Hi, we need a new arm-end power unit for our agricultural spraying multirotor: motor, speed controller, navigation light and propeller in one unit. Contractors lose days when a motor or controller fails in season, so a dealer must be able to swap the whole unit, or open it and change the controller. We'll build 20,000 a year of this one, the counter-clockwise hand seen from above. Each has to hover with 5 kg. At full throttle I want 117 N of thrust and 3 N m at the rotor from 48 V, within 2,250 W. The 12-cell pack reaches 52 V when full.

It goes on the end of a 30 mm carbon arm tube, which measures 29.9 to 30.0 mm, and mustn't turn on it under 15 N m of roll. The airframe is spaced for a 23-inch (584 mm) propeller disc. Keep the body under 85 mm wide and the whole unit under 110 mm high, so that the arms still pack in the truck. The propeller must fold back along the arm by hand and stay there on a rough road. Power leads 900 mm long run down the tube, with a signal lead that ends in a three-pin plug at 2.54 mm pitch. The light must show from below. Target mass is 720 g with the leads.

It lives in spray, dust and rain and gets hosed down, so the electronics need IP67. The motor itself may get wet. We're a drone-motor maker, and the thinnest motor strip our press line runs is 0.35 mm.

The designer's answer:

**What the loads ask for**

1. *Power.* Hovering at 5 kg needs 49 N. At 117 N, a 584 mm disc (0.268 m²) needs at least 117^1.5 / √(2 × 1.225 × 0.268) = 1,560 W of shaft power. I set the top speed at 6,200 rpm (649 rad/s), where 3 N m gives 1,950 W. That leaves the motor and controller 87% efficiency to stay within 2,250 W.

2. *Structure.* The rotor stands 94 mm from the clamp's mouth, so thrust bends the tube there with 117 × 0.094 = 11 N m. Each blade weighs about 35 g, with its centre of mass about 0.12 m from the axis. It pulls 0.035 × 0.121 × 649² ≈ 1,780 N, far more than the thrust, and this load sizes the hub.

**Fitting motor and controller into 85 by 110 mm**

3. *One stack on the rotor axis.* The controller sits in a sealed drum under the motor, and the tube's sleeve joins the drum's side. A 63 mm controller board beside the 70 mm motor would take the body to at least 133 mm, or push the clamp further from the rotor and add bending. In the stack, the controller's cover is also the underside, where the light must show and where cooling fins stand in open air.

4. *Direct drive with an outer rotor.* A geared motor could be slimmer, but its gears would need sealing and lubrication in spray. The outer rotor puts the air gap at a large radius, and its steel ring holds the magnets in against spin. The stator is 62 mm across and 15 mm high. At 3 N m the shear at its face is 3 / (2π × 0.031² × 0.015) = 33 kPa, a short-time load; hover asks for less than half of that.

5. *Winding and core.* There are 24 teeth and 28 magnets, with a 0.5 mm gap. The winding gives 180 rpm/V, so 48 V would turn the unloaded rotor at 8,640 rpm and leaves margin over 6,200. The core has 42 sheets of 0.35 mm. At 14 pole pairs the field alternates at 1,450 Hz, so this strip costs iron loss that thinner strip would save.

6. *Bearings inside the stator.* Two 10 × 22 × 6 mm bearings sit in a tube through the core, so they add almost no height. Lift goes from the hub through the cap, the shaft's head, the shaft, the retainer screw and the retainer to the lower bearing, then into the base and housing. A 10 mm spacer between the inner rings matches a 10 mm shoulder between the outer rings. The spacer's length and the shoulder's faces are held to ±0.02 mm, so that the retainer screw clamps rings and not balls.

**Keeping water out of a unit that opens**

7. *O-rings, not potting.* Potting seals well but makes the controller scrap with its housing. The cover's spigot carries a 1.5 mm cord in a 1.2 mm radial gap, a 20% squeeze. Eight small O-rings seal the cover and motor screws. The floor under the motor's pilot stays closed, and silicone grommets seal the leads. The motor is vented and drained.

8. *Heat.* Twelve 100 V transistors, two in each switch, hang under the board with their bare tops on two thermal pads. At about 2.2 W each and 8 K/W they run 18 K above the cover. The cover's own rise over the air must be measured.

**Gripping the tube**

9. *A split sleeve cast with the drum.* A separate clamp half would add a piece and a joint. The sleeve is 36 mm outside and bored 30.03 mm for 50 mm of tube, which leaves a 3 mm wall. Two M4 bolts, 23 mm apart, close a slit on the underside. The slit ends in a 2.5 mm hole, so that it leaves no sharp notch.

**A propeller that folds and survives 1.8 kN**

10. *Two plates, two blades.* With the lower plate alone, the pull would act 7 mm above its mid-plane. It would bend the 3 mm plate, 20 mm wide just inside the pivot, with 6 × 1,780 × 7 / (20 × 3²) = 415 MPa, which is beyond yield. So each 6 mm shoulder screw passes through a plate above and below the blade. In plain tension, even if one plate took the whole 1,780 N, the top plate's 24 mm² beside the hole would see 74 MPa, against about 275 MPa yield for 6061-T6. The notch at the hole and fatigue aren't in that sum, and must be worked out before release.

11. *Friction instead of a latch.* Disc springs press each blade between plastic washers with about 140 N. With a friction coefficient of 0.25, that gives 140 × 0.0057 × 2 × 0.25 = 0.4 N m. The blade's weight makes only 0.033 N m about its pivot, so it should stay put up to about 12 g.

12. *Blades.* They are glass-filled nylon, moulded over a bronze bush. The eye's net section of 71 mm² carries 25 MPa from the pull, and the 84 mm² neck 21 MPa. With thrust added I estimate peaks of 38 and 49 MPa, against 105 MPa for the moist material. That is a short-time strength: whether eye and neck last under fatigue, creep and heat isn't shown yet, and they must be thickened if the sums say no.

**Making 20,000 a year**

- Housing, cover and motor base: die-cast A380, with draft on cast walls. The housing and cover are machined at their seats, lands, holes, grooves and slit; the base is turned inside and out, and its windows stay as cast.
- Rotor cap and hub: 6061 forged and aged to T6, because they carry the spinning loads; bores and faces are machined.
- Top plate, retainer and laminations: stamped. The plate's pivot holes are reamed afterwards.
- Rotor ring: turned from S235 tube, since it must carry flux, then zinc-plated and painted black outside.
- Shaft: turned from 420 stainless, then hardened and ground at the journal and seat.
- Blades and window: injection moulded. Grommets: moulded silicone.
- End ring, spacer and root bushes: turned; the end ring's magnet seats are then milled. Friction washers and thermal pads: die-cut. Both boards: etched FR4, reflowed and coated.
- Bought: bearings, magnets, fasteners, O-rings, springs, connectors, electronic components, and the boxed fuse with its holder.

**Assembly and service**

1. Bond, insulate and wind the core, bond it onto the base, then fit the bearings and spacer.
2. Press the shaft and ring to the cap and the end ring into the ring, bond in the magnets, and balance the bell in two planes with putty.
3. Lower the bell over the stator and lock it from below.
4. Pass the phase leads through their grommet and screw the motor down from inside the housing.
5. Fit the window, light board, pads and controller into the cover.
6. Feed the harness out through the clamp, plug in the phase leads and close the cover.
7. Press the harness grommet home from the clamp's mouth. A tie behind it takes any pull off the solder joints.
8. Build the propeller with blades paired by moment, balance it, and fit it with four M3 screws.

For service, take the unit off the tube and draw the harness grommet first. The leads then slide as the cover comes away.

**Check against the brief**

- 5 kg hover: to be tested; estimated at 1.3 N m and 4,150 rpm, against 1.4 N m rated.
- 117 N thrust: missed on estimate, at 114 N; to be settled on a thrust stand. The blade's pitch and chord must be reworked until 3 N m gives 117 N at 6,200 rpm; a flatter, faster blade would draw more power. That takes 1,560 / 1,950 = 80% of the ideal, against 77% now, so the stand must also show that a blade can reach it.
- 3 N m within 2,250 W at 48 V: to be tested. The 0.35 mm strip works against it.
- 52 V pack: met, with 100 V transistors and 63 V capacitors.
- 584 mm disc: met to the nearest millimetre, 2 × √(292² + 10.3²) = 584.4 mm at the tip's rear corner. Counter-clockwise: met, the blades' leading edges face that way.
- Body width under 85 mm: met, 74.6 mm; the folded blades above it span about 94 mm, which the packing must allow for. Height under 110 mm: met, 98.4 mm from window to pivot-screw ends.
- 15 N m of roll: missed on the smallest tubes, which overstrain the clamp, and to be tested on the rest; estimated at 25 N m on a 30.0 mm tube and 17 N m on 29.9 mm. On the smaller tube the inner lug's root yields locally, and overtightening does the same. A cracked lug could drop the unit in flight, so the slit and that root must be reworked until a 29.9 mm tube clamps without yielding it, with torque to spare.
- Folding by hand: met, the friction takes 0.4 / 0.268 = 1.5 N at the blade's tip. Staying folded on the road: to be tested.
- Leads, plug and light from below: met, with 900 mm power leads, three pins at 2.54 mm and an 18 mm window in the underside.
- IP67 electronics: to be tested, for the controller's room only.
- Life in spray, dust and rain: not shown. The stator's tooth faces and the bearings are plain steel, and some spray solvents crack a polycarbonate window. Trials with the crop sprays must settle whether these need a coating, stainless bearings and another plastic.
- Swapping the whole unit: met, with two clamp bolts; the power leads end bare, so the aircraft's side must provide their connection.
- Replaceable controller: met, but the braid and the three-pin plug have to come off the leads first, so that the grommet can slide off.
- 720 g: missed. The pieces weigh about 732 g and the leads 95 g, so 827 g, 15% over. The cast walls are the first place to save. They won't give all 107 g, with the drum's wall already about 2 mm: can the airframe carry the rest?
- 20,000 a year: the processes suit it; line rate to be proven.

One more weak spot: the blade's eye relies on the nylon staying tight on the bush's knurl. A loose eye could throw a blade, so soaked, heat-cycled blades must hold twice the 1,780 N pull on their bushes, or the eye must grow.

The unit has no fuse of its own, and a shorted controller could catch fire. So a 70 A class T fuse comes in the box with its holder, and must be fitted between the aircraft's supply and the red lead. It carries full throttle on a pack down to 3.5 V a cell, 2,250 / (12 × 3.5) = 54 A, and breaks 20 kA at 125 V DC. The two power leads have 9.4 mΩ between them, which keeps a short in the controller below 52 / 0.0094 = 5,500 A. Fuse and holder stay on the airframe, where spray and hose can't reach them, since the holder isn't sealed. Neither is in the model yet, and the 827 g leaves them out.

**Not to fly yet: lug, eye and thrust**

The model that follows has none of these three changes, and all three hold up its release, as do the open fatigue sums for the top plate and the blade's eye and neck. The mass waits for the buyer's answer, and the model still has its cast walls unlightened.

design.py (build123d, millimetres) builds the pieces and their assembly, and ends with product, the parts list, where each made piece names the folder of its shop programs. Its other words: bodies: what moves as one, the first standing still; joins: how the copies of a body hold; joints: a tree, each at 0 in the pose drawn; holds_by: the pair that keeps a setting, or hand, or load; stops: copies that meet at the end of a range; cables: drawn only; order: each copy with the way it comes from, and how far; show: about six seconds of the product at work; stands: false if it is held, hung or bolted down; mounted: what a wall, door or bench holds; part_of: the larger machine; in_place: wound, tied or threaded where it sits; carries: the load of its use; yearly: how many are made in a year; spec: the ratings, loads, sizes and flows of such a product; drives: what moves each axis; tools: tool points with their payload; tolerances: datums, sizes and fits that matter, by piece. Part 1 of 2:

FILE: design.py
"""Arm-end power set of a spraying multirotor: 6215 outrunner, sealed speed controller, clamp for a 30 mm tube, folding 23 x 8.8 propeller."""
import functools
import math

from build123d import *


# All pieces share one frame: Z is the rotor axis, from the cover seam toward the propeller, and X runs along the arm.

# ---- housing with its tube clamp
DRUM_R, DRUM_H, DRUM_EDGE = 37, 30, 1
ARM_Z = DRUM_H / 2                                  # the tube's axis, and the parting of the die
OUTER_DRAFT, INNER_DRAFT, RIB_DRAFT = 1.2, 1.5, 2
ROOM_R, DECK_T = 35.5, 1.8
SEAL_BORE_D, SEAL_BORE_H = 71.4, 4.5
SLEEVE_D, MOUTH_X, SLEEVE_RAMP, SLEEVE_BLEND, MOUTH_EDGE = 36, 94, 4.5, 3, 0.6
TUBE_BORE_D, TUBE_DEPTH = 30.03, 50                 # takes a 30 mm carbon arm tube
THROAT_D, THROAT_X = 28, 38                         # behind the tube's stop
GUSSET_T, GUSSET_ROOT, GUSSET_TIP = 6, (26, 26), (50, 17)
LUG_W, LUG_Z, LUG_SLOPE, LUG_BLEND, LUG_XS = 12.5, -5, 20, 2, (61, 84)
LUG_SEAT_Y, HEAD_POCKET_W, NUT_POCKET_W, POCKET_BACK = 6, 8.2, 7.3, 4.3
SLIT_W, SLIT_END_X, SLIT_END_D = 1.5, 50, 2.5       # the saw runs out in a drilled hole, which leaves no notch
COVER_SCREW_PITCH, COVER_BOSS_D = 40, 9             # each boss meets the cover on both sides of its screw's O-ring
COVER_TAP, COVER_DRILL, BOSS_WEB = 8, 10, 2.5
SEAT_D, SEAT_Z = 46, 30.5                           # the motor's seat
PILOT_D, PILOT_H, PILOT_PLAY = 26, 2.2, 0.04
MOTOR_PCD, MOTOR_BOSS_D, MOTOR_BOSS_Z, DECK_HUB_D = 36, 9, 26.2, 30      # four M4
PHASE_X, PHASE_SLOT_W, PHASE_PITCH = -27.8, 6.6, 4
HARNESS_HOLE_D, HARNESS_Z = 14, 17
PIN_D, PIN_L, PIN_IN, PIN_PLAY, PIN_BOSS_D = 2, 5, 3.2, 0.2, 4.6      # two spring pins clock the cover and the motor
COVER_PIN_R, COVER_PIN_ANGLE, MOTOR_PIN_R, MOTOR_PIN_ANGLE = 32.4, 72, 20.6, 45
LEAD_IN = 0.4

# ---- finned cover and window
SEAM, COVER_H, COVER_FACE_R, LAND_Z = 0.2, 11.5, 35, -9
CROSS_W, CROSS_CORNER, FIN_PITCH, GROOVES = 28, 2.5, 5, 5
GROOVE_W, GROOVE_Z, GROOVE_STEP_Y, FIN_DRAFT = 2.2, -6.5, 3, 5
WINDOW_D, WINDOW_X, WINDOW_CROWN, WINDOW_PLAY = 18, -22, 0.4, 0.3
WINDOW_FLANGE_D, WINDOW_WALL, WINDOW_CUP_H = 19, 1.3, 3.2
WINDOW_FLAT = 0.4                                              # on the flange, it keeps the gate's scar off the pocket's wall
COVER_WALL, COVER_FLOOR_T, COVER_ROOM_R, SPIGOT_PLAY = 2, 1.6, 33.3, 0.1
SEAL_D, SEAL_CORD, SEAL_GROOVE_D, SEAL_GROOVE_W, SEAL_Z = 68.5, 1.5, 69, 2, 2.2
SCREW_SEAL_D, SCREW_SEAL_CORD = 5.5, 1                         # an O-ring round each screw that passes the wall
SCREW_GROOVE_W, SCREW_GROOVE_DEPTH, POST_D = 1.3, 0.75, 9.4    # its groove has a wall on both sides: 25% squeeze, 81% fill
PRY_W, PRY_H, PRY_R = 8, 1.2, 35.9                             # a screwdriver's notch in the rim
COVER_FLOOR_Z, LIGHT_FLOOR_Z = GROOVE_Z + COVER_FLOOR_T, -COVER_H + COVER_WALL
HEAT_LAND = (7, 35)                                            # one under each column of six transistors
RELIEF, RELIEF_AT = (15, 10.5), (1.5, 23.5)
BOARD_BOSS_D, BOARD_TAP, BOARD_DRILL = 5.5, 4.2, 5

# ---- boards and what sits on them
BOARD_D, BOARD_T, BOARD_PLAY, BOARD_HOLE_D = 63, 1.6, 0.5, 2.7
BOARD_SCREWS = [(-10.5, -25), (-10.5, 25), (27.5, 0)]
LIGHT_LEAD, LIGHT_NOTCH_W = (-26.3, -4.5), 3.4
LIGHT_BOARD_D, LIGHT_BOARD_T, LIGHT_KEY_W, LIGHT_KEY_H, LIGHT_KEY_R = 19, 1, 14, 4.5, 2.5
LIGHT_BOARD_Z = LIGHT_FLOOR_Z + WINDOW_CUP_H
PAD_T, PAD_SQUEEZE, PAD_MARGIN = 1, 0.3, 0.2
BRIDGE_YS, FET_X, FET_PITCH = (-10.8, 0, 10.8), 7, 5.8      # one half bridge in each row: a pair of transistors on either side of its phase pin
FET_BODY, FET_CLIP = (5.9, 5, 0.7), (4.2, 3.8)      # SuperSO8, cooled on both sides: the bare clip in its top gives off the heat at 0.9 K/W
FET_YS = [(k - 2.5) * FET_PITCH for k in range(6)]
HEAT_LAND_Z = PAD_SQUEEZE - PAD_T - FET_BODY[2]
SUPPLY_PADS, SUPPLY_HOLE_D, PHASE_HOLE_D = [(20.3, -3.8), (20.3, 3.8)], 3.75, 2.5
CAPACITORS, CAPACITOR_D, CAPACITOR_H = [(x, side * y) for side in (-1, 1) for x, y in ((-1.2, 25.3), (9, 22.2))], 10, 16
BULLET_D, BULLET_L, BULLET_COLLAR_D, BULLET_COLLAR_H, BULLET_PLUG_D, BULLET_PLUG_H = 3.5, 6, 4.5, 1, 5.2, 12      # 3.5 mm bullet connectors
SIGNAL_PADS, LIGHT_SOCKET = (20.3, 8.9), (-9.6, -18.9)
SOCKET_DEEP, SOCKET_H, SOCKET_WALL, SOCKET_FLOOR, PLUG_H, PLUG_GRIP = 2.9, 4.25, 0.45, 1.2, 5, 0.02      # JST SH, 1 mm pitch
SERVO_PLUG = (14, 7.8, 2.6)                         # JR plug, three pins at 2.54 mm

# ---- leads and their grommets
BRAID_D, POWER_D, SIGNAL_D, PHASE_D, LIGHT_D = 12, 4.2, 2.4, 2.3, 1.8
HARNESS_WAYS = [(-2.7, -1.3, POWER_D), (2.7, -1.3, POWER_D), (0, 3.6, SIGNAL_D)]      # across, up and diameter in the grommet
GROMMET_LIP, GROMMET_HEAD, GROMMET_BEAD, GROMMET_SQUEEZE = 1, 1.2, 0.4, 0.35
HARNESS_WALL, GROMMET_NOSE_D, GROMMET_NOSE = 3.8, 13, 5      # pliers draw the grommet by its nose
TIE_W, TIE_T, TIE_HEAD, TIE_PLAY = 2.5, 1, 4.5, 0.3
TIE_X = THROAT_X - HARNESS_WALL - GROMMET_HEAD
PHASE_DIP_Z, PHASE_ARCH_Z = 14.5, 16                # centres of the two bends in each phase lead

# ---- stator
STATOR_D, STATOR_BORE_D, STATOR_Z = 62, 42, 36.5
STATOR_H, TEETH = 15, 24
SHEET_T, SHEETS = 0.35, 42
SHEET_PITCH = STATOR_H / SHEETS                     # with the bonding varnish
TOOTH_W, YOKE_R, SHOE_R, SHOE_TIP, SLOT_MOUTH, SLOT_CORNER = 3, 22.7, 29.7, 0.8, 1.8, 0.4
KEY_W, KEY_H, KEY_PLAY, KEY_ANGLE = 2.8, 1.4, 0.3, 45
CORE_COAT, COIL_GAP, COIL_END = 0.15, 0.15, 2.1

# ---- motor base, bearings and shaft
BELL_D = 70
BASE_RIM_Z, BASE_RIM_TOP, BASE_RIM_W = 31.3, 33.5, 2.5
BASE_FOOT_R, BASE_WALL, BASE_PILLAR_W, BASE_SPOKE_W, BASE_CORNER = 22.3, 1.8, 8.4, 4, 1.5
BASE_PILLAR_TOP, BASE_RIB_W = 43.5, 3.6             # above the screws the pillars go on as ribs
BASE_TAP, BASE_DRILL, STATOR_PLAY = 9, 11, 0.04
DRAIN_W, DRAIN_H, DRAIN_RS, DRAIN_ANGLE = 3, 1.5, (17, 25.5), 25      # let the rain out from between the pillars
BEARING_BORE, BEARING_D, BEARING_W, BEARING_RING_D = 10, 22, 6, 13.8      # 6900-2RS
BEARING_ZS, BEARING_SHOULDER_D, BEARING_PRESS = (33, 49), 19.5, 0.01      # M7 seats
BEARING_MATCH = 0.02                                # plus or minus, on the shoulder's faces and the spacer's length
TUBE_TOP = BEARING_ZS[1] + BEARING_W
SPACER_D, SPACER_BORE, SPACER_EDGE = 13.4, 10.1, 0.2
SPACER_COLLAR_D, SPACER_COLLAR_H = 19.1, 1.2        # it keeps the spacer within 0.2 of the axis until the shaft comes; the two lead-ins catch 0.85
SPACER_H = BEARING_ZS[1] - BEARING_ZS[0] - BEARING_W
SHAFT_SEAT_D, SHAFT_PRESS, SHAFT_HEAD_D, SHAFT_HEAD_H = 11, 0.03, 14, 2
SHAFT_SHORT, SHAFT_TAP, SHAFT_DRILL = 0.5, 10, 28   # short of the retainer by more than the bearings' widths stray
RETAINER_D, RETAINER_HOLE, RETAINER_T = 13.5, 5.3, 1.5

# ---- bell
RING_Z, RING_TOP, RING_EDGE = 35.8, 53, 0.3
AIR_GAP, MAGNETS, MAGNET_W, MAGNET_T, MAGNET_H = 0.5, 28, 5.5, 2, 15
MAGNET_R = STATOR_D / 2 + AIR_GAP
RING_BORE_R = MAGNET_R + MAGNET_T
RING_PRESS, SPIGOT_R = 0.08, 31.7
END_RING_Z, END_RING_TOP, MAGNET_PLAY = 34.3, 38, 0.2
CAP_SEAT_Z, CAP_TEETH_Z = STATOR_Z + MAGNET_H + MAGNET_PLAY, 49.5      # the cap's teeth reach between the magnets and carry the torque
CAP_RIM_TOP, CAP_EDGE, CAP_GROOVE_ZS, CAP_GROOVE_W, CAP_GROOVE_DEPTH = 58.5, 0.5, (54.6, 57), 0.8, 0.4
CAP_BOSS_D, CAP_TOP, CAP_CROWN, CAP_T, CAP_NOSE = 28, 63.5, 60.6, 2.2, 0.8
VENTS, VENT_RS, VENT_SPOKE_W, VENT_CORNER = 6, (16.5, 30), 6, 3
TRIM_R, TRIM_Z, TRIM_W = 32.2, 53.8, 1.5            # the groove inside the cap's rim that takes balancing putty
PUTTY_ANGLES, PUTTY_L = (30, 135), 5                # place and amount differ from bell to bell

# ---- hub and blades
PIVOT_R, ROOT_D, ROOT_T, WASHER_D, WASHER_T = 24, 17, 8, 16.5, 0.5
BUSH_D, GATE_W, GATE_PROUD = 8, 4, 0.2            # the moulded-in bush, and the pad that keeps the gate's scar out of the eye
HUB_T, HUB_BOSS_D, HUB_FOOT_D, HUB_PCD, HUB_DRAFT = 3, 26, 30, 20, 3      # four M3
TOP_PLATE_T, TOP_PLATE_D, TOP_PLATE_END_D, TOP_PLATE_HOLE_D = 3, 28, 14, 12
PIVOT_D, PIVOT_PLAY, PIVOT_THREAD, PIVOT_HEAD = 6, 0.04, 7, (10, 2.5)      # a shoulder screw, plain through both plates and the bush
SPRING_D, SPRING_BORE, SPRING_T = 12.5, 6.2, 0.35   # disc spring DIN 2093 C12.5, 0.8 high when free
SPRING_H = 0.5                                      # two in series press with 140 N (120 to 155 over a stack of +-0.2), for 0.4 N m of friction
HUB_FACE_Z = CAP_TOP + HUB_T
PIVOT_H = ROOT_T + 2 * WASHER_T + 2 * SPRING_H
TOP_PLATE_Z, PIVOT_GRIP = HUB_FACE_Z + PIVOT_H, HUB_T + PIVOT_H + TOP_PLATE_T
BLADE_Z = TOP_PLATE_Z - WASHER_T - ROOT_T / 2
# Blade sections from the pivot: x, leading edge y, trailing edge y, rise, pitch angle, thickness, share of a round root section
BLADE_ROWS = [(0, 8, -7.8, 0, 0, 6.8, 1), (6, 8.3, -8.2, 0, 0, 6.6, 1), (12, 9, -9.8, 0, 1, 5.9, 0.9), (18, 10, -13, 0, 4, 5.1, 0.65),
              (24, 10.5, -17, 0, 9, 4.5, 0.4), (30, 11.5, -22.5, 0, 14, 4.4, 0.2), (36, 12.5, -28, 0, 18, 4.4, 0.05), (42, 13.5, -31, 0, 20, 4.4, 0),
              (50, 15, -31.7, 0, 21, 4.3, 0), (62, 16, -31.7, 0, 20.5, 4.2, 0), (86, 16.5, -30, 0, 18, 3.9, 0), (135, 14.6, -25.3, 0, 12.6, 3.2, 0),
              (184, 12.4, -19.8, 0, 9.7, 2.5, 0), (232, 10.4, -14.4, 0, 7.9, 1.9, 0), (253, 9.5, -12, 0, 7.3, 1.6, 0), (260, 8.8, -11.2, 0.5, 7.2, 1.5, 0),
              (264, 5.5, -10.7, 2.4, 7, 1.4, 0), (266.5, -1, -10.4, 5, 7, 1.3, 0), (268, -8.3, -10.3, 7.5, 7, 1.2, 0)]
ROOT_CORES, ROOT_CORE_W, ROOT_CORE_Z = [((8, 2.8), (21, 3.2)), ((8, -2.8), (21, -3.4))], 1.6, -0.3      # they keep the neck's walls under 4.5, and leave it 84 mm2
CAMBER, TRAILING_T = 0.04, 0.9                      # the least edge that fills
FOLDS = (1.9, 3.7)                                  # the folded blades' angles to the arm

# ---- fasteners: head diameter, head height, key
CAP_HEADS = {3: (5.5, 3, 2.5), 4: (7, 4, 3)}        # ISO 4762
BUTTON_HEADS = {4: (7.6, 2.2, 2.5), 5: (9.5, 2.75, 3)}      # ISO 7380
SUNK_HEAD_D, SUNK_KEY = 8.96, 2.5                   # ISO 10642 M4
PAN_HEAD = (5, 2.1)                                 # ISO 7045 M2.5
NUT_AF, NUT_H, LOCKNUT_H = 7, 3.2, 5                # M4
PITCH = {2.5: 0.45, 3: 0.5, 4: 0.7, 5: 0.8}
CLEAR = {3: 3.4, 4: 4.5}
POINT_ANGLE = 140

LOW = (Align.CENTER, Align.CENTER, Align.MIN)
HIGH = (Align.CENTER, Align.CENTER, Align.MAX)


def tan(degrees):
    return math.tan(math.radians(degrees))


def polar(r, degrees):
    return r * math.cos(math.radians(degrees)), r * math.sin(math.radians(degrees))


def circle_of(d, count=4, start=0):
    return [polar(d / 2, start + 360 * k / count) for k in range(count)]


def level(z):
    return Plane.XY.offset(z)


def section(points, plane=Plane.XZ):
    """A sketch through corner points; a third number is that corner's radius."""
    with BuildSketch(plane) as sketch:
        Polygon(*[p[:2] for p in points], align=None)
        for p in points:
            if len(p) > 2:
                fillet(sketch.vertices().sort_by_distance((*p[:2], 0))[0], p[2])
    return sketch.sketch


def rims(part, z, r):
    """The round edges of radius r at height z."""
    return [e for e in part.edges().filter_by(GeomType.CIRCLE) if abs(e.radius - r) < 0.02 and abs(e.arc_center.Z - z) < 0.02]


def tapped_hole(d, thread, drilled):
    """A blind tapped hole that goes down from z = 0 and ends in the drill's point."""
    core = (d - PITCH[d]) / 2
    with BuildPart() as hole:
        revolve(section([(0, 0), (d / 2, 0), (d / 2, -thread), (core, -thread), (core, -drilled), (0, -drilled - core / tan(POINT_ANGLE / 2))]), Axis.Z)
    return hole.part


def pin_hole(d, depth):
    """A blind drilled hole that goes down from z = 0."""
    with BuildPart() as hole:
        revolve(section([(0, 0), (d / 2, 0), (d / 2, -depth), (0, -depth - d / 2 / tan(POINT_ANGLE / 2))]), Axis.Z)
    return hole.part


def screw_groove():
    """The groove for a screw's O-ring, down from z = 0; the ring sits snug on its inner wall."""
    with BuildPart() as cut:
        Cylinder(SCREW_SEAL_D / 2 + SCREW_GROOVE_W, SCREW_GROOVE_DEPTH, align=HIGH)
        Hole(SCREW_SEAL_D / 2)
    return cut.part


COVER_SCREWS = [(x * COVER_SCREW_PITCH / 2, y * COVER_SCREW_PITCH / 2) for x, y in ((1, 1), (-1, 1), (-1, -1), (1, -1))]
MOTOR_SCREWS, HUB_SCREWS = circle_of(MOTOR_PCD), circle_of(HUB_PCD, start=45)
PIVOTS = [(0, -PIVOT_R), (0, PIVOT_R)]
COVER_PIN, MOTOR_PIN, PIN_OUT = polar(COVER_PIN_R, COVER_PIN_ANGLE), polar(MOTOR_PIN_R, MOTOR_PIN_ANGLE), PIN_L - PIN_IN
PIN_HOLE_D, PIN_HOLE_DEPTH = PIN_D + PIN_PLAY, PIN_OUT + 0.5
WAIST_R = DRUM_R + ARM_Z * tan(OUTER_DRAFT)
DECK_Z, TUBE_STOP_X = DRUM_H - DECK_T, MOUTH_X - TUBE_DEPTH


def wall_bosses(d, wall_r, play=0):
    """The outlines of the four cover-screw bosses and the pin's boss, each webbed to the wall."""
    with BuildSketch() as outlines:
        with PolarLocations(0, 4, 45):
            SlotCenterPoint((wall_r, 0), (math.hypot(*COVER_SCREWS[0]), 0), d + 2 * play)
        SlotCenterPoint(polar(wall_r, COVER_PIN_ANGLE), COVER_PIN, PIN_BOSS_D + 2 * play)
    return outlines.sketch


def corner_bosses(d, z, height, wall_r):
    """Those bosses as they are cast; they widen from z over the height."""
    with BuildPart() as bosses:
        for face in (Pos(0, 0, z) * wall_bosses(d, wall_r)).faces():
            extrude(face, abs(height), dir=(0, 0, math.copysign(1, height)), taper=-1)
    return bosses.part


def lug_pocket(width, for_nut):
    """The drafted pocket for a bolt head or nut, opening toward +Y in a lug at x = 0; its back follows the sleeve."""
    r, depth = SLEEVE_D / 2 + 0.2, SLEEVE_D / 2
    with BuildPart() as pocket:
        with BuildSketch(Plane.XZ.offset(-LUG_SEAT_Y)):
            with Locations((0, LUG_Z)):
                if for_nut:
                    RegularPolygon(width / 2, 6, major_radius=False, rotation=30)
                else:
                    Circle(width / 2)
                Rectangle(width, ARM_Z, align=(Align.CENTER, Align.MIN))
        extrude(amount=-depth, taper=-RIB_DRAFT)
        with BuildSketch(Plane.YZ):
            with Locations((0, ARM_Z)):
                Circle(r)
            back = LUG_Z + POCKET_BACK
            Polygon((0, -r), (r, -r), (r, back + (r - LUG_SEAT_Y) * tan(RIB_DRAFT)), (0, back - LUG_SEAT_Y * tan(RIB_DRAFT)), align=None, mode=Mode.SUBTRACT)
        extrude(amount=width, both=True, mode=Mode.SUBTRACT)
    return pocket.part


def lug_pockets():
    return [[Pos(x, 0, 0) * Rot(0, 0, turn) * lug_pocket(width, not turn) for x in LUG_XS] for width, turn in ((HEAD_POCKET_W, 180), (NUT_POCKET_W, 0))]


@functools.cache
def housing_body(stock=0):
    """The housing's cast shape, without the tube's bore; stock stands on the faces that are machined."""
    r = SLEEVE_D / 2
    with BuildPart() as lug:
        foot = LUG_Z - LUG_W / 2
        with BuildSketch(Plane.XZ):
            with Locations((0, LUG_Z)):
                Circle(LUG_W / 2)
                spread = ARM_Z * tan(OUTER_DRAFT)
                Polygon((-LUG_W / 2, 0), (LUG_W / 2, 0), (LUG_W / 2 + spread, ARM_Z), (-LUG_W / 2 - spread, ARM_Z), align=None)
        extrude(amount=r, both=True)
        with BuildSketch(level(ARM_Z)):      # the blend from its flanks into the sleeve
            with Locations((0, r + 0.3 * LUG_BLEND)):
                Rectangle(LUG_W + 2 * LUG_BLEND, LUG_BLEND)
            with GridLocations(LUG_W + 1.9 * LUG_BLEND, 0, 2, 1), Locations((0, r + 0.95 * LUG_BLEND)):
                Circle(LUG_BLEND, mode=Mode.SUBTRACT)
        revolve(axis=Axis((0, 0, ARM_Z), (1, 0, 0)))
        wide, drop = polar(r - 0.1, LUG_SLOPE)      # the sloping ends run into the sleeve, and end where they touch it
        narrow = wide - (ARM_Z - drop - foot + 1) * tan(LUG_SLOPE)
        extrude(section([(-narrow, foot - 1), (narrow, foot - 1), (wide, ARM_Z - drop), (-wide, ARM_Z - drop)], Plane.YZ), LUG_W, both=True, mode=Mode.INTERSECT)
    with BuildPart() as sleeve:
        outline = [(0, 0), (0, r), (MOUTH_X - MOUTH_EDGE, r), (MOUTH_X + stock, r - MOUTH_EDGE - stock), (MOUTH_X + stock, 0)]
        revolve(section(outline, Plane.XZ.shift_origin((0, 0, ARM_Z))), Axis((0, 0, ARM_Z), (1, 0, 0)))
        Cylinder(DRUM_R - 0.2, 4 * DRUM_H, rotation=(0, 0, 180))
        fillet(sleeve.edges(Select.NEW), SLEEVE_BLEND)
        edge, over = WAIST_R + 0.1, r - ARM_Z + 0.5      # it ramps down to the drum where it stands above and below it
        ramp = [(edge + SLEEVE_RAMP + 0.6, -over), (edge, 0), (ROOM_R + 0.5, 0), (ROOM_R + 0.5, DRUM_H), (edge, DRUM_H), (edge + SLEEVE_RAMP + 0.6, DRUM_H + over)]
        revolve(section([(2 * MOUTH_X, -over), *ramp, (2 * MOUTH_X, DRUM_H + over)], Plane.XZ.rotated((0, 0, 180))), Axis.Z, mode=Mode.INTERSECT)
    with BuildPart() as housing:
        revolve(section([(0, 0), (DRUM_R, 0), (WAIST_R, ARM_Z), (DRUM_R, DRUM_H, DRUM_EDGE), (0, DRUM_H)]), Axis.Z)
        add(sleeve.part)
        (x0, y0), (x1, y1) = GUSSET_ROOT, GUSSET_TIP
        extrude(section([(x0, -y0), (x1, -y1), (x1, y1), (x0, y0)], level(ARM_Z)), GUSSET_T / 2, both=True, taper=FIN_DRAFT)
        with Locations(*[(x, 0, 0) for x in LUG_XS]):
            add(lug.part)
        add([p for side in lug_pockets() for p in side], mode=Mode.SUBTRACT)
        with BuildSketch(level(DRUM_H)):
            Circle(SEAT_D / 2 + 0.5)
        extrude(amount=SEAT_Z - DRUM_H + stock, taper=45)
        add(housing_room(stock), mode=Mode.SUBTRACT)
    return housing.part


def housing_room(stock):
    """The room for the controller."""
    with BuildPart() as room:
        revolve(section([(0, 0), (ROOM_R, 0), (ROOM_R - DECK_Z * tan(INNER_DRAFT), DECK_Z, 1), (0, DECK_Z)]), Axis.Z)
        add(corner_bosses(BOSS_WEB, SEAL_BORE_H - stock, DRUM_H, ROOM_R), mode=Mode.SUBTRACT)
        with Locations(*[(x, y, SEAL_BORE_H - stock) for x, y in COVER_SCREWS]):
            Cone(COVER_BOSS_D / 2, COVER_BOSS_D / 2 + DRUM_H * tan(1), DRUM_H, align=LOW, mode=Mode.SUBTRACT)
        with BuildSketch(level(MOTOR_BOSS_Z)):
            Circle(DECK_HUB_D / 2)
            for turn in (0, 90):
                SlotCenterToCenter(MOTOR_PCD, MOTOR_BOSS_D, rotation=turn)
            with Locations(MOTOR_PIN):
                Circle(PIN_BOSS_D / 2)
        extrude(amount=DRUM_H - MOTOR_BOSS_Z, taper=-10, mode=Mode.SUBTRACT)
    return room.part


@functools.cache
def make_housing():
    with BuildPart() as housing:
        add(housing_body())
        # seat of the cover's spigot and its O-ring
        r, bevel = SEAL_BORE_D / 2, LEAD_IN
        revolve(section([(0, 0), (r + bevel, 0), (r, bevel), (r, SEAL_BORE_H), (0, SEAL_BORE_H)]), Axis.Z, mode=Mode.SUBTRACT)
        with Locations(*[Pos(x, y, SEAL_BORE_H) * Rot(180, 0, 0) for x, y in COVER_SCREWS]):
            add(tapped_hole(4, COVER_TAP, COVER_DRILL), mode=Mode.SUBTRACT)
        # the motor's pilot, its screws and the way for its leads
        r = PILOT_D / 2
        revolve(section([(0, SEAT_Z - PILOT_H), (r, SEAT_Z - PILOT_H), (r, SEAT_Z - bevel), (r + bevel, SEAT_Z), (0, SEAT_Z)]), Axis.Z, mode=Mode.SUBTRACT)
        with BuildSketch(level(SEAT_Z)):
            with Locations(*MOTOR_SCREWS):
                Circle(CLEAR[4] / 2)
            with Locations((PHASE_X, 0)):
                SlotCenterToCenter(2 * PHASE_PITCH, PHASE_SLOT_W, rotation=90)
        extrude(amount=MOTOR_BOSS_Z - SEAT_Z, mode=Mode.SUBTRACT)
        with Locations(*[(x, y, SEAT_Z) for x, y in MOTOR_SCREWS]):
            add(screw_groove(), mode=Mode.SUBTRACT)
        with Locations(Pos(*MOTOR_PIN, SEAT_Z), Pos(*COVER_PIN, SEAL_BORE_H) * Rot(180, 0, 0)):
            add(pin_hole(PIN_D, PIN_IN), mode=Mode.SUBTRACT)
        # the tube's bore, its stop, and the harness hole behind it
        r, throat = TUBE_BORE_D / 2, THROAT_D / 2
        bore = [(THROAT_X, 0), (THROAT_X, throat - (TUBE_STOP_X - THROAT_X) * tan(RIB_DRAFT)),
                (TUBE_STOP_X, throat), (TUBE_STOP_X, r), (MOUTH_X - bevel, r), (MOUTH_X, r + bevel), (MOUTH_X, 0)]
        revolve(section(bore, level(ARM_Z)), Axis((0, 0, ARM_Z), (1, 0, 0)), mode=Mode.SUBTRACT)
        with BuildSketch(Plane.YZ.offset(THROAT_X)):
            with Locations((0, HARNESS_Z)):
                Circle(HARNESS_HOLE_D / 2)
        extrude(amount=-2 * HARNESS_WALL, mode=Mode.SUBTRACT)
        # bolt holes and the sawn slit
        with BuildSketch(Plane.XZ):
            with Locations(*[(x, LUG_Z) for x in LUG_XS]):
                Circle(CLEAR[4] / 2)
        extrude(amount=LUG_SEAT_Y, both=True, mode=Mode.SUBTRACT)
        with BuildSketch(level(ARM_Z)):
            with Locations((SLIT_END_X, 0)):
                Rectangle(MOUTH_X, SLIT_W, align=(Align.MIN, Align.CENTER))
                Circle(SLIT_END_D / 2)
        extrude(amount=-SLEEVE_D, mode=Mode.SUBTRACT)
    return housing.part


def groove(length, z):
    """A drafted, round-bottomed groove along X from x = 0, with its floor at z."""
    with BuildPart() as cut:
        with BuildSketch(level(z)):
            RectangleRounded(length, GROOVE_W + 2 * (GROOVE_Z - z) * tan(FIN_DRAFT) - 0.1 * (z != GROOVE_Z), 0.9, align=(Align.MIN, Align.CENTER))
        extrude(amount=-COVER_H / 2, taper=-FIN_DRAFT)
        fillet(cut.edges().group_by(Axis.Z)[-1], 0.6)
    return cut.part


def heat_land_corners(margin=0):
    """A land that cools six transistors, about its middle."""
    x, y = (size / 2 - margin for size in HEAT_LAND)
    return [(x, y, 1), (-x, y, 1), (-x, -y, 1), (x, -y, 1)]


def light_outline(play=0):
    """The light board with its broad key, which lies on a ledge beside the window's pocket and gives its heat to the cover."""
    r = LIGHT_BOARD_D / 2 + play
    with BuildSketch() as outline:
        Circle(r)
        RectangleRounded(LIGHT_KEY_W + 2 * play, r + LIGHT_KEY_H, LIGHT_KEY_R + play, align=(Align.CENTER, Align.MAX))
        fillet(outline.vertices().filter_by(lambda v: abs(math.hypot(v.X, v.Y) - r) < 0.01 and v.Y < -r / 2), 0.6)
    return outline.sketch


@functools.cache
def cover_body(stock=0):
    """The cover's cast shape, with its spigot still plain; stock stands on the faces that are machined."""
    top, rim, land, lean = SEAL_BORE_H + stock, stock - SEAM, HEAT_LAND_Z + stock, (DRUM_R - COVER_FACE_R) / (COVER_H - SEAM)
    spigot, across = (SEAL_BORE_D - SPIGOT_PLAY) / 2, [(k - (GROOVES - 1) / 2) * FIN_PITCH for k in range(GROOVES)]
    with BuildPart() as room:
        revolve(section([(0, COVER_FLOOR_Z), (COVER_ROOM_R - (SEAL_BORE_H - COVER_FLOOR_Z) * tan(INNER_DRAFT), COVER_FLOOR_Z), (COVER_ROOM_R, top), (0, top)]), Axis.Z)
        with BuildSketch(level(LIGHT_FLOOR_Z)):
            with Locations((WINDOW_X, 0)):
                Circle((WINDOW_FLANGE_D + WINDOW_PLAY) / 2)
        extrude(amount=COVER_FLOOR_Z - LIGHT_FLOOR_Z, taper=-RIB_DRAFT)
        extrude(Pos(WINDOW_X, 0, LIGHT_BOARD_Z) * light_outline(WINDOW_PLAY / 2), COVER_FLOOR_Z - LIGHT_BOARD_Z, taper=-RIB_DRAFT)
        with BuildSketch(level(LAND_Z + COVER_FLOOR_T)):      # cored out where the grooves are shallow
            with Locations(RELIEF_AT):
                RectangleRounded(*RELIEF, 3)
        extrude(amount=GROOVE_Z - LAND_Z, taper=-FIN_DRAFT)
        add(corner_bosses(POST_D, top, -COVER_H, COVER_ROOM_R), mode=Mode.SUBTRACT)
        for x in (FET_X, -FET_X):
            extrude(Pos(x, 0, 0) * section(heat_land_corners(), level(land)), land - COVER_FLOOR_Z, dir=(0, 0, -1), taper=-FIN_DRAFT, mode=Mode.SUBTRACT)
        with Locations(*[(x, y, COVER_FLOOR_Z) for x, y in BOARD_SCREWS]):
            Cone(BOARD_BOSS_D / 2 - COVER_FLOOR_Z * tan(FIN_DRAFT), BOARD_BOSS_D / 2, stock - COVER_FLOOR_Z, align=LOW, mode=Mode.SUBTRACT)
    with BuildPart() as cover:
        revolve(section([(0, -COVER_H), (COVER_FACE_R, -COVER_H, 0.8), (DRUM_R + stock * lean, rim), (spigot + 1.5 * stock, rim), (spigot + stock, top), (0, top)]), Axis.Z)
        # four screw lands leave a raised cross
        with BuildSketch(level(LAND_Z)):
            with GridLocations(CROSS_W + DRUM_R, CROSS_W + DRUM_R, 2, 2):
                RectangleRounded(DRUM_R, DRUM_R, CROSS_CORNER)
        extrude(amount=-COVER_H / 2, taper=-FIN_DRAFT, mode=Mode.SUBTRACT)
        # long grooves across the arm, deep on one side and shallow on the other, and short ones along it
        with Locations(*[Pos(x, GROOVE_STEP_Y) * Rot(0, 0, -90) for x in across], *[Pos(CROSS_W / 2, y) for y in across]):
            add(groove(DRUM_R + FIN_PITCH, GROOVE_Z), mode=Mode.SUBTRACT)
        with Locations(*[Pos(x, 0) * Rot(0, 0, 90) for x in across]):
            add(groove(DRUM_R + FIN_PITCH, LAND_Z), mode=Mode.SUBTRACT)
        add(room.part, mode=Mode.SUBTRACT)
        with Locations((WINDOW_X, 0, -COVER_H)):
            Cone(WINDOW_D / 2, WINDOW_D / 2 + COVER_WALL * tan(FIN_DRAFT), COVER_WALL, align=LOW, mode=Mode.SUBTRACT)
    return cover.part


@functools.cache
def make_cover():
    r, z0, z1 = (SEAL_BORE_D - SPIGOT_PLAY) / 2, SEAL_Z - SEAL_GROOVE_W / 2, SEAL_Z + SEAL_GROOVE_W / 2
    with BuildPart() as cover:
        add(cover_body())
        revolve(section([(SEAL_GROOVE_D / 2, z0), (DRUM_R, z0), (DRUM_R, z1), (SEAL_GROOVE_D / 2, z1)]), Axis.Z, mode=Mode.SUBTRACT)
        chamfer(rims(cover, SEAL_BORE_H, r), LEAD_IN)
        with Locations(*[Pos(x, y, LAND_Z) * Rot(180, 0, 0) for x, y in COVER_SCREWS]):
            CounterSinkHole(CLEAR[4] / 2, SUNK_HEAD_D / 2, counter_sink_angle=90)
        with Locations(*[(x, y, SEAL_BORE_H) for x, y in COVER_SCREWS]):
            add(screw_groove(), mode=Mode.SUBTRACT)
        with Locations((*COVER_PIN, SEAL_BORE_H)):
            add(pin_hole(PIN_HOLE_D, PIN_HOLE_DEPTH), mode=Mode.SUBTRACT)
        with BuildSketch(level(-SEAM)):
            with Locations((0, PRY_R + PRY_W / 4)):
                SlotOverall(PRY_W, PRY_W / 2)
        extrude(amount=-PRY_H, mode=Mode.SUBTRACT)
        with Locations(*BOARD_SCREWS):
            add(tapped_hole(2.5, BOARD_TAP, BOARD_DRILL), mode=Mode.SUBTRACT)
    return cover.part


def make_window():
    """A milky cup, bonded into the cover from inside; its rim carries the light board."""
    r, flange, top = (WINDOW_D - WINDOW_PLAY) / 2, WINDOW_FLANGE_D / 2, LIGHT_BOARD_Z
    with BuildPart() as window:
        with BuildSketch(Plane.XZ):
            with BuildLine():
                inner, floor = flange - WINDOW_WALL - 0.3, WINDOW_WALL - COVER_H
                Polyline((r, -COVER_H), (r + COVER_WALL * tan(FIN_DRAFT), LIGHT_FLOOR_Z), (flange, LIGHT_FLOOR_Z), (flange - WINDOW_CUP_H * tan(RIB_DRAFT), top),
                         (inner + 0.2, top), (inner, LIGHT_FLOOR_Z + 0.8), (inner - 1.2, floor), (0, floor), (0, -COVER_H - WINDOW_CROWN))
                TangentArc((0, -COVER_H - WINDOW_CROWN), (r, -COVER_H), tangent=(1, 0))
            make_face()
        revolve(axis=Axis.Z)
        split(bisect_by=Plane((flange - WINDOW_FLAT, 0, LIGHT_FLOOR_Z), z_dir=(1, 0, tan(RIB_DRAFT))), keep=Keep.BOTTOM)
    return window.part


def make_controller_board():
    with BuildPart() as board:
        with BuildSketch():
            Circle(BOARD_D / 2)
            add(wall_bosses(POST_D, COVER_ROOM_R, BOARD_PLAY), mode=Mode.SUBTRACT)
            SlotCenterPoint((-BOARD_D / 2, LIGHT_LEAD[1]), LIGHT_LEAD, LIGHT_NOTCH_W, mode=Mode.SUBTRACT)
            for places, d in ((BOARD_SCREWS, BOARD_HOLE_D), (SUPPLY_PADS, SUPPLY_HOLE_D), ([(0, y) for y in BRIDGE_YS], PHASE_HOLE_D)):
                with Locations(*places):
                    Circle(d / 2, mode=Mode.SUBTRACT)
        extrude(amount=BOARD_T)
    return board.part


def make_light_board():
    with BuildPart() as board:
        extrude(light_outline(), LIGHT_BOARD_T)
    return board.part


def make_thermal_pad():
    with BuildPart() as pad:
        extrude(section(heat_land_corners(PAD_MARGIN), Plane.XY), PAD_T, dir=(0, 0, 1))
    return pad.part


def make_transistor():
    """It hangs under the board, with its bare clip on the thermal pad."""
    with BuildPart() as transistor:
        Box(*FET_BODY[:2], FET_BODY[2] - 0.02, align=HIGH)
        Box(*FET_CLIP, FET_BODY[2], align=HIGH)
    return transistor.part


def make_phase_pin():
    """It stands on the board, and its tail is soldered in a plated hole."""
    tail, collar, r, top = PHASE_HOLE_D / 2 - 0.1, BULLET_COLLAR_D / 2, BULLET_D / 2, BULLET_COLLAR_H + BULLET_L
    with BuildPart() as pin:
        revolve(section([(0, -BOARD_T), (tail, -BOARD_T), (tail, 0), (collar, 0), (collar, BULLET_COLLAR_H), (r, BULLET_COLLAR_H), (r, top, 0.8), (0, top)]), Axis.Z)
    return pin.part


def make_phase_plug():
    """The socket on a phase lead's end, in its shrink sleeve."""
    r, bore, cup = BULLET_PLUG_D / 2, BULLET_D / 2 - PLUG_GRIP, BULLET_L + 0.5
    with BuildPart() as plug:
        revolve(section([(bore + 0.3, 0), (r, 0), (r, BULLET_PLUG_H - 2), (PHASE_D / 2 + 0.4, BULLET_PLUG_H), (0, BULLET_PLUG_H), (0, cup), (bore, cup), (bore, 0.3)]), Axis.Z)
    return plug.part


def make_pin():
    with BuildPart() as pin:
        add(sleeve_of(0.6 * PIN_D, PIN_D + 0.06, PIN_L, 0.25))
        Box(PIN_D, 0.15, PIN_L, align=(Align.MIN, Align.CENTER, Align.MIN), mode=Mode.SUBTRACT)
    return pin.part


def make_capacitor():
    with BuildPart() as can:
        r = CAPACITOR_D / 2
        revolve(section([(0, 0), (r, 0, 0.6), (r, 2), (r - 0.5, 2.7), (r, 3.4), (r, CAPACITOR_H, 0.6), (0, CAPACITOR_H)]), Axis.Z)
    return can.part


def plug_outline(ways, grow=0):
    """One corner is cut, so that the plug goes in one way only."""
    x, y = ways / 2 + 1 - SOCKET_WALL + grow, SOCKET_DEEP / 2 - SOCKET_WALL + grow
    return section([(-x, -y), (x, -y), (x, 0.3 * y), (x - 0.7 * y, y), (-x, y)], Plane.XY)


def make_socket(ways):
    with BuildPart() as socket:
        Box(ways + 2, SOCKET_DEEP, SOCKET_H, align=LOW)
        extrude(Pos(0, 0, SOCKET_FLOOR) * plug_outline(ways), SOCKET_H, mode=Mode.SUBTRACT)
    return socket.part


def make_plug(ways):
    with BuildPart() as plug:
        extrude(plug_outline(ways, PLUG_GRIP), PLUG_H)
        with Locations((0, 0, PLUG_H)):
            Box(ways + 2, SOCKET_DEEP - 0.1, 0.8, align=HIGH)
    return plug.part


def make_throttle_plug():
    with BuildPart() as plug:
        Box(*SERVO_PLUG, align=(Align.MIN, Align.CENTER, Align.MIN))
        chamfer(plug.edges().filter_by(Axis.X).group_by(Axis.Z)[-1], 0.6)
        with Locations(*[(SERVO_PLUG[0], k * 2.54, SERVO_PLUG[2] / 2) for k in (-1, 0, 1)]):
            Box(SERVO_PLUG[0] / 2, 1, 1, mode=Mode.SUBTRACT)
    return plug.part


def grommet(d, length, wall, ways, nose=False):
    """A plug for a hole or slot d wide in a wall: its head lies on z = 0, and a bead snaps behind the wall."""
    shape = lambda grow: SlotCenterToCenter(length, d + 2 * grow, rotation=90) if length else Circle(d / 2 + grow)
    with BuildPart() as plug:
        for grow, z, height, taper in ((GROMMET_LIP, 0, GROMMET_HEAD, 0), (GROMMET_SQUEEZE, 0, -wall, 0), (GROMMET_BEAD + GROMMET_SQUEEZE, -wall, -GROMMET_HEAD, 30)):
            with BuildSketch(level(z)):
                shape(grow)
            extrude(amount=height, taper=taper)
        if nose:
            Cylinder(GROMMET_NOSE_D / 2, GROMMET_HEAD + GROMMET_NOSE, align=LOW)
        for x, y, lead in ways:
            with Locations((x, y)):
                Hole(lead / 2)
    return plug.part


def make_harness_grommet():
    return grommet(HARNESS_HOLE_D, 0, HARNESS_WALL, [(-up, across, d) for across, up, d in HARNESS_WAYS], nose=True)


def make_phase_grommet():
    return grommet(PHASE_SLOT_W, 2 * PHASE_PITCH, DECK_T, [(0, k * PHASE_PITCH, PHASE_D) for k in (-1, 0, 1)])


def make_harness_tie():
    """A cable tie round the three leads, behind the grommet; its head can't pass the harness hole, so it takes a pull off the solder joints."""
    with BuildSketch() as leads:
        for across, up, d in HARNESS_WAYS:
            with Locations((-up, across)):
                Circle(d / 2 + TIE_PLAY)
        make_hull()
    with BuildPart() as tie:
        with BuildSketch():
            offset(leads.sketch, TIE_T)
            with Locations((leads.sketch.bounding_box().max.X + TIE_T / 2, 0)):
                Rectangle(TIE_HEAD, TIE_HEAD, align=(Align.MIN, Align.CENTER))
            add(leads.sketch, mode=Mode.SUBTRACT)
        extrude(amount=-TIE_W)
    return tie.part


def slot_corners(coat=0):
    """One winding slot about the X axis, from its mouth round to its mouth, inside a coat; a third number is a corner radius."""
    half, mouth, corner = 180 / TEETH, SLOT_MOUTH / 2 - coat, SLOT_CORNER - coat
    flank = lambda r: polar(r, half - math.degrees(math.asin((TOOTH_W / 2 + coat) / r)))
    side = [(STATOR_D / 2 + 1, mouth), (STATOR_D / 2 - SHOE_TIP - coat, mouth), (*flank(SHOE_R - coat), corner), (*flank(YOKE_R + coat), corner)]
    return side + [(x, -y, *r) for x, y, *r in side[::-1]]


def slotted_ring(inner, outer, coat=0):
    with BuildSketch() as ring:
        Circle(outer)
        with PolarLocations(0, TEETH, 180 / TEETH):
            add(section(slot_corners(coat), Plane.XY), mode=Mode.SUBTRACT)
        Circle(inner, mode=Mode.SUBTRACT)
    return ring.sketch


def make_lamination():
    with BuildPart() as sheet:
        with BuildSketch():
            add(slotted_ring(STATOR_BORE_D / 2, STATOR_D / 2))
            with PolarLocations(STATOR_BORE_D / 2, 1, KEY_ANGLE):
                RectangleRounded(2 * KEY_H, KEY_W, SLOT_CORNER)
        extrude(amount=SHEET_T)
    return sheet.part


def make_core_insulation():
    """Epoxy powder, fused onto the slots and both ends of the bonded core."""
    with BuildPart() as coat:
        extrude(slotted_ring(BASE_FOOT_R + 0.05, STATOR_D / 2 - SHOE_TIP / 2, CORE_COAT), STATOR_H / 2 + CORE_COAT, both=True)
        extrude(slotted_ring(STATOR_BORE_D / 2, STATOR_D / 2), STATOR_H / 2, both=True, mode=Mode.SUBTRACT)
    return coat.part


def make_coil():
    """Seven turns of three 0.53 mm strands round one coated tooth, which lies along X: 45% of copper. Eight in series make each side of a delta."""
    with BuildPart() as coil:
        for x in (YOKE_R + CORE_COAT + COIL_GAP, SHOE_R - CORE_COAT - 2 * COIL_GAP):
            with BuildSketch(Plane.YZ.offset(x)):
                RectangleRounded(2 * (x * tan(180 / TEETH) - COIL_GAP), STATOR_H + 2 * COIL_END, COIL_END)
        loft()
        Box(STATOR_D, TOOTH_W + 2 * CORE_COAT, STATOR_H + 2 * CORE_COAT, mode=Mode.SUBTRACT)
    return coil.part


def base_windows(outer_r, inner_r, spoke_w, turn):
    """Four openings in the motor base, between two crossed spokes."""
    with BuildSketch() as windows:
        Circle(outer_r)
        Circle(inner_r, mode=Mode.SUBTRACT)
        for angle in (turn, turn + 90):
            Rectangle(BELL_D, spoke_w, rotation=angle, mode=Mode.SUBTRACT)
        fillet(windows.vertices(), BASE_CORNER)
    return windows.sketch


def base_openings():
    """The cast windows and the stator's keyway, drafted from the parting at the rim's underside."""
    wall, tube, step = STATOR_BORE_D / 2 - BASE_WALL - 0.3, PILOT_D / 2 + 1.1, (BASE_PILLAR_TOP - BASE_RIM_Z) * tan(RIB_DRAFT) + 0.05
    inner, outer = base_windows(wall, tube, BASE_PILLAR_W, 0), base_windows(BELL_D / 2 - BASE_RIM_W, BASE_FOOT_R + 0.9, BASE_SPOKE_W, 45)
    with BuildPart() as openings:
        for windows, height, taper in ((inner, TUBE_TOP - BASE_RIM_Z, RIB_DRAFT), (outer, STATOR_Z - BASE_RIM_Z, FIN_DRAFT)):
            extrude(Pos(0, 0, BASE_RIM_Z) * windows, height + 1, taper=-taper)
            extrude(Pos(0, 0, BASE_RIM_Z) * windows, -2 * PILOT_H, taper=-FIN_DRAFT)
        extrude(Pos(0, 0, BASE_PILLAR_TOP) * base_windows(wall + step, tube - step, BASE_RIB_W, 0), TUBE_TOP + 1 - BASE_PILLAR_TOP, taper=-RIB_DRAFT)
        with BuildSketch(level(STATOR_Z)):
            with PolarLocations(STATOR_BORE_D / 2, 1, KEY_ANGLE):
                Rectangle(4 * BASE_WALL, KEY_W + KEY_PLAY)
        extrude(amount=TUBE_TOP - STATOR_Z, taper=-RIB_DRAFT)
    return openings.part


def base_outline():
    """The base's turned outside, from the pilot's end round to the top of the bearing tube."""
    pilot, seat, rim, c = (PILOT_D - PILOT_PLAY) / 2, (STATOR_BORE_D - STATOR_PLAY) / 2, BELL_D / 2, LEAD_IN
    end, top = SEAT_Z - PILOT_H + 0.3, STATOR_Z + STATOR_H
    return [(pilot - c, end), (pilot, end + c), (pilot, SEAT_Z), (BASE_FOOT_R, SEAT_Z), (BASE_FOOT_R + BASE_RIM_Z - SEAT_Z, BASE_RIM_Z), (rim, BASE_RIM_Z),
            (rim, BASE_RIM_TOP - c), (rim - c, BASE_RIM_TOP), (BASE_FOOT_R, BASE_RIM_TOP), (BASE_FOOT_R, STATOR_Z), (seat, STATOR_Z), (seat, top - c), (seat - c, top),
            (PILOT_D / 2, top), (PILOT_D / 2, TUBE_TOP - c), (PILOT_D / 2 - c, TUBE_TOP)]


def base_bore():
    """The bearing seats and the shoulder between them, from the top down."""
    r, shoulder, c, end = (BEARING_D - BEARING_PRESS) / 2, BEARING_SHOULDER_D / 2, LEAD_IN, base_outline()[0][1]
    lower, upper = BEARING_ZS[0] + BEARING_W, BEARING_ZS[1]
    return [(r + c, TUBE_TOP), (r, TUBE_TOP - c), (r, upper), (shoulder, upper), (shoulder, lower), (r, lower), (r, end + c), (r + c, end)]


@functools.cache
def make_motor_base():
    with BuildPart() as base:
        revolve(section(base_outline() + base_bore()), Axis.Z)
        add(base_openings(), mode=Mode.SUBTRACT)
        with BuildSketch(level(SEAT_Z)):
            with PolarLocations(sum(DRAIN_RS) / 2, 4, DRAIN_ANGLE):
                SlotCenterToCenter(DRAIN_RS[1] - DRAIN_RS[0], DRAIN_W)
        extrude(amount=DRAIN_H, mode=Mode.SUBTRACT)
        with Locations(*[Pos(x, y, SEAT_Z) * Rot(180, 0, 0) for x, y in MOTOR_SCREWS]):
            add(tapped_hole(4, BASE_TAP, BASE_DRILL), mode=Mode.SUBTRACT)
        with Locations(Pos(*MOTOR_PIN, SEAT_Z) * Rot(180, 0, 0)):
            add(pin_hole(PIN_HOLE_D, PIN_HOLE_DEPTH), mode=Mode.SUBTRACT)
    return base.part


def sleeve_of(bore, d, height, edge=0):
    """A plain ring standing on z = 0, with its outer edges broken."""
    with BuildPart() as ring:
        Cylinder(d / 2, height, align=LOW)
        if edge:
            chamfer(ring.edges().filter_by(GeomType.CIRCLE), edge)
        Hole(bore / 2)
    return ring.part


def make_bearing_inner():
    return sleeve_of(BEARING_BORE, BEARING_RING_D, BEARING_W)


def make_bearing_outer():
    return sleeve_of(BEARING_RING_D + 0.4, BEARING_D, BEARING_W, 0.3)


def spacer_outline():
    """The spacer's upper half, from its bore over the end face to the collar; both halves are alike."""
    bore, r, end, c = SPACER_BORE / 2, SPACER_D / 2, SPACER_H / 2, SPACER_EDGE
    return [(bore, end - LEAD_IN), (bore + LEAD_IN, end), (r - c, end), (r, end - c), (r, SPACER_COLLAR_H / 2), (SPACER_COLLAR_D / 2, SPACER_COLLAR_H / 2)]


def make_bearing_spacer():
    with BuildPart() as spacer:
        revolve(section(spacer_outline() + [(r, -z) for r, z in spacer_outline()[::-1]]), Axis.Z)
    return spacer.part


def make_retainer():
    return sleeve_of(RETAINER_HOLE, RETAINER_D, RETAINER_T)


def shaft_outline():
    """From the tapped end up to the head, which carries the lift and centres the hub."""
    journal, seat, head, c = BEARING_BORE / 2, (SHAFT_SEAT_D + SHAFT_PRESS) / 2, (SHAFT_HEAD_D - PILOT_PLAY) / 2, LEAD_IN
    end, top = BEARING_ZS[0] + SHAFT_SHORT, CAP_TOP + SHAFT_HEAD_H
    return [(journal - c, end), (journal, end + c), (journal, TUBE_TOP + c), (seat, TUBE_TOP + 3 * c), (seat, CAP_TOP), (head, CAP_TOP), (head, top - c), (head - c, top)]

def make_shaft():
    outline = shaft_outline()
    with BuildPart() as shaft:
        revolve(section([(0, outline[0][1]), *outline, (0, outline[-1][1])]), Axis.Z)
        with Locations(Pos(0, 0, outline[0][1]) * Rot(180, 0, 0)):
            add(tapped_hole(5, SHAFT_TAP, SHAFT_DRILL), mode=Mode.SUBTRACT)
    return shaft.part


def cap_top():
    """The cap's upper side, from the rim in to the shaft."""
    r, boss, c = BELL_D / 2, CAP_BOSS_D / 2, LEAD_IN
    return [(r, CAP_RIM_TOP - CAP_EDGE), (r - CAP_EDGE, CAP_RIM_TOP), (r - 2, CAP_RIM_TOP), (boss, CAP_CROWN, 1), (boss, CAP_TOP - c), (boss - c, CAP_TOP), (SHAFT_SEAT_D / 2 + c, CAP_TOP)]


def cap_underside():
    """The cap's lower side, from the nose on the bearing out to the spigot in the ring."""
    nose, spigot, end, c = SPACER_D / 2, RING_BORE_R + RING_PRESS / 2, CAP_TEETH_Z, LEAD_IN
    return [(SHAFT_SEAT_D / 2, TUBE_TOP), (nose, TUBE_TOP), (nose + CAP_NOSE, TUBE_TOP + CAP_NOSE), (CAP_BOSS_D / 2 - 1, TUBE_TOP + CAP_NOSE, 2),
            (CAP_BOSS_D / 2 + 2, CAP_CROWN - CAP_T - 0.2, 3), (SPIGOT_R - 0.8, CAP_RIM_TOP - CAP_T, 1.5), (SPIGOT_R - 0.6, RING_TOP), (SPIGOT_R, RING_TOP - 0.6),
            (SPIGOT_R, end), (spigot - c, end), (spigot, end + c), (spigot, RING_TOP), (BELL_D / 2, RING_TOP)]


def vent():
    """One opening between two spokes of the cap, about the X axis."""
    with BuildSketch() as opening:
        Circle(VENT_RS[1])
        Circle(VENT_RS[0], mode=Mode.SUBTRACT)
        apex = VENT_SPOKE_W / 2 / math.sin(math.pi / VENTS)
        Polygon((apex, 0), (apex + BELL_D, -BELL_D * tan(180 / VENTS)), (apex + BELL_D, BELL_D * tan(180 / VENTS)), align=None, mode=Mode.INTERSECT)
        fillet(opening.vertices(), VENT_CORNER)
    return opening.sketch


def magnet_seats():
    with BuildSketch() as seats:
        with PolarLocations(RING_BORE_R, MAGNETS):
            Rectangle(3 * MAGNET_T, MAGNET_W + MAGNET_PLAY)
    return seats.sketch


@functools.cache
def make_rotor_cap():
    r = BELL_D / 2
    with BuildPart() as cap:
        revolve(section(cap_underside() + cap_top() + [(SHAFT_SEAT_D / 2, CAP_TOP - LEAD_IN)]), Axis.Z)
        with BuildSketch(Plane.XZ):
            with Locations(*[(r, z) for z in CAP_GROOVE_ZS]):
                Rectangle(2 * CAP_GROOVE_DEPTH, CAP_GROOVE_W)
            with Locations((TRIM_R, TRIM_Z)):
                Rectangle(TRIM_R - VENT_RS[1], TRIM_W, align=(Align.MAX, Align.MIN))
        revolve(axis=Axis.Z, mode=Mode.SUBTRACT)
        with BuildSketch(level(CAP_TOP)):
            with PolarLocations(0, VENTS):
                add(vent())
            with Locations(*HUB_SCREWS):
                Circle(3 / 2)
        extrude(amount=TUBE_TOP - CAP_TOP, mode=Mode.SUBTRACT)
        extrude(Pos(0, 0, CAP_TEETH_Z) * magnet_seats(), CAP_SEAT_Z - CAP_TEETH_Z, mode=Mode.SUBTRACT)
    return cap.part


def make_rotor_ring():
    with BuildPart() as ring:
        with Locations((0, 0, RING_Z)):
            Cylinder(BELL_D / 2, RING_TOP - RING_Z, align=LOW)
        Hole(RING_BORE_R)
        chamfer(ring.edges().filter_by(GeomType.CIRCLE), RING_EDGE)
    return ring.part


def end_ring_outline():
    r, spigot, c = BELL_D / 2, RING_BORE_R + RING_PRESS / 2, LEAD_IN
    return [(spigot - c, END_RING_TOP), (spigot, END_RING_TOP - c), (spigot, RING_Z), (r, RING_Z), (r, END_RING_Z + c), (r - c, END_RING_Z)]


@functools.cache
def make_end_ring():
    """The bright ring at the bell's mouth."""
    with BuildPart() as ring:
        revolve(section([(SPIGOT_R, END_RING_TOP), *end_ring_outline(), (SPIGOT_R, END_RING_Z)]), Axis.Z)
        extrude(Pos(0, 0, STATOR_Z) * magnet_seats(), END_RING_TOP - STATOR_Z, mode=Mode.SUBTRACT)
    return ring.part


def make_magnet():
    with BuildPart() as magnet:
        with BuildSketch():
            Circle(RING_BORE_R - 0.03)
            Circle(MAGNET_R, mode=Mode.SUBTRACT)
            Rectangle(BELL_D, MAGNET_W, align=(Align.MIN, Align.CENTER), mode=Mode.INTERSECT)
        extrude(amount=MAGNET_H)
    return magnet.part


def make_putty(inner, outer, width, height):
    """A dab of balancing putty on the X axis, against a bore that holds it in as the bell turns."""
    with BuildPart() as putty:
        with BuildSketch():
            Circle(outer)
            Circle(inner, mode=Mode.SUBTRACT)
            Rectangle(BELL_D, width, align=(Align.MIN, Align.CENTER), mode=Mode.INTERSECT)
        extrude(amount=height)
    return putty.part


def plate_outline(middle_d, end_d):
    """A hub plate: a disc with a tapering arm to each pivot."""
    turn = math.degrees(math.asin((middle_d - end_d) / 2 / PIVOT_R))
    (x0, y0), (x1, y1) = polar(middle_d / 2, turn), polar(end_d / 2, turn)
    with BuildSketch() as outline:
        with BuildLine():
            ThreePointArc((x0, -y0), (middle_d / 2, 0), (x0, y0))
            ThreePointArc((-x0, -y0), (-middle_d / 2, 0), (-x0, y0))
            for way in (1, -1):
                ThreePointArc((x1, way * (PIVOT_R + y1)), (0, way * (PIVOT_R + end_d / 2)), (-x1, way * (PIVOT_R + y1)))
                Line((x0, way * y0), (x1, way * (PIVOT_R + y1)))
                Line((-x0, way * y0), (-x1, way * (PIVOT_R + y1)))
        make_face()
    return outline.sketch


@functools.cache
def make_hub():
    with BuildPart() as hub:
        extrude(Pos(0, 0, CAP_TOP) * plate_outline(HUB_FOOT_D, ROOT_D), HUB_T, dir=(0, 0, 1), taper=HUB_DRAFT)
        with Locations((0, 0, HUB_FACE_Z)):
            Cylinder(HUB_BOSS_D / 2, PIVOT_H, align=LOW)
        with Locations(level(HUB_FACE_Z)):
            Hole(SHAFT_HEAD_D / 2)
            with Locations(*HUB_SCREWS):
                Hole(CLEAR[3] / 2)
            with Locations(*PIVOTS):
                Hole(PIVOT_D / 2)
        chamfer(rims(hub, CAP_TOP, SHAFT_HEAD_D / 2) + rims(hub, CAP_TOP, PIVOT_D / 2), LEAD_IN)
    return hub.part


def make_top_plate():
    with BuildPart() as plate:
        extrude(plate_outline(TOP_PLATE_D, TOP_PLATE_END_D), TOP_PLATE_T, dir=(0, 0, 1))
        Hole(TOP_PLATE_HOLE_D / 2)
        with Locations(*HUB_SCREWS):
            Hole(CLEAR[3] / 2)
        with Locations(*PIVOTS):
            Hole(PIVOT_D / 2)
        chamfer(rims(plate, 0, PIVOT_D / 2), LEAD_IN)
    return plate.part


def make_root_bush():
    """Knurled and moulded into the blade's eye, which it loads evenly and keeps round."""
    return sleeve_of(PIVOT_D, BUSH_D, ROOT_T)


def make_friction_washer():
    return sleeve_of(SPRING_BORE, WASHER_D, WASHER_T)


def make_disc_spring():
    """As fitted, standing on its outer rim."""
    r, bore, cone = SPRING_D / 2, SPRING_BORE / 2, SPRING_H - SPRING_T
    with BuildPart() as spring:
        revolve(section([(r, 0), (r, SPRING_T), (bore, SPRING_H), (bore, cone)]), Axis.Z)
    return spring.part


def blade_stations():
    """Rows at close steps, on smooth curves that pass through BLADE_ROWS and never overshoot them."""
    rows = BLADE_ROWS
    rates = [[(v - u) / (b[0] - a[0]) for u, v in zip(a, b)] for a, b in zip(rows, rows[1:])]
    slopes = [rates[0], *([2 * p * q / (p + q) if p * q > 0 else 0 for p, q in zip(a, b)] for a, b in zip(rates, rates[1:])), rates[-1]]
    out = []
    for a, b, pa, pb in zip(rows, rows[1:], slopes, slopes[1:]):
        h = b[0] - a[0]
        count = math.ceil(h / 13)
        for t in (k / count for k in range(count)):
            out.append([(1 + 2 * t) * (1 - t) ** 2 * u + t * (1 - t) ** 2 * h * p + t * t * (3 - 2 * t) * v + t * t * (t - 1) * h * q for u, v, p, q in zip(a, b, pa, pb)])
    return out + [rows[-1]]


def mean_line(row, s):
    """The point on a section's mean line at the share s of the chord, from the leading edge."""
    x, lead, trail, rise, pitch, thick, full = row
    y = lead + (trail - lead) * s
    return Vector(x, y, rise + y * tan(pitch) + 4 * CAMBER * (1 - full) * (lead - trail) * s * (1 - s))
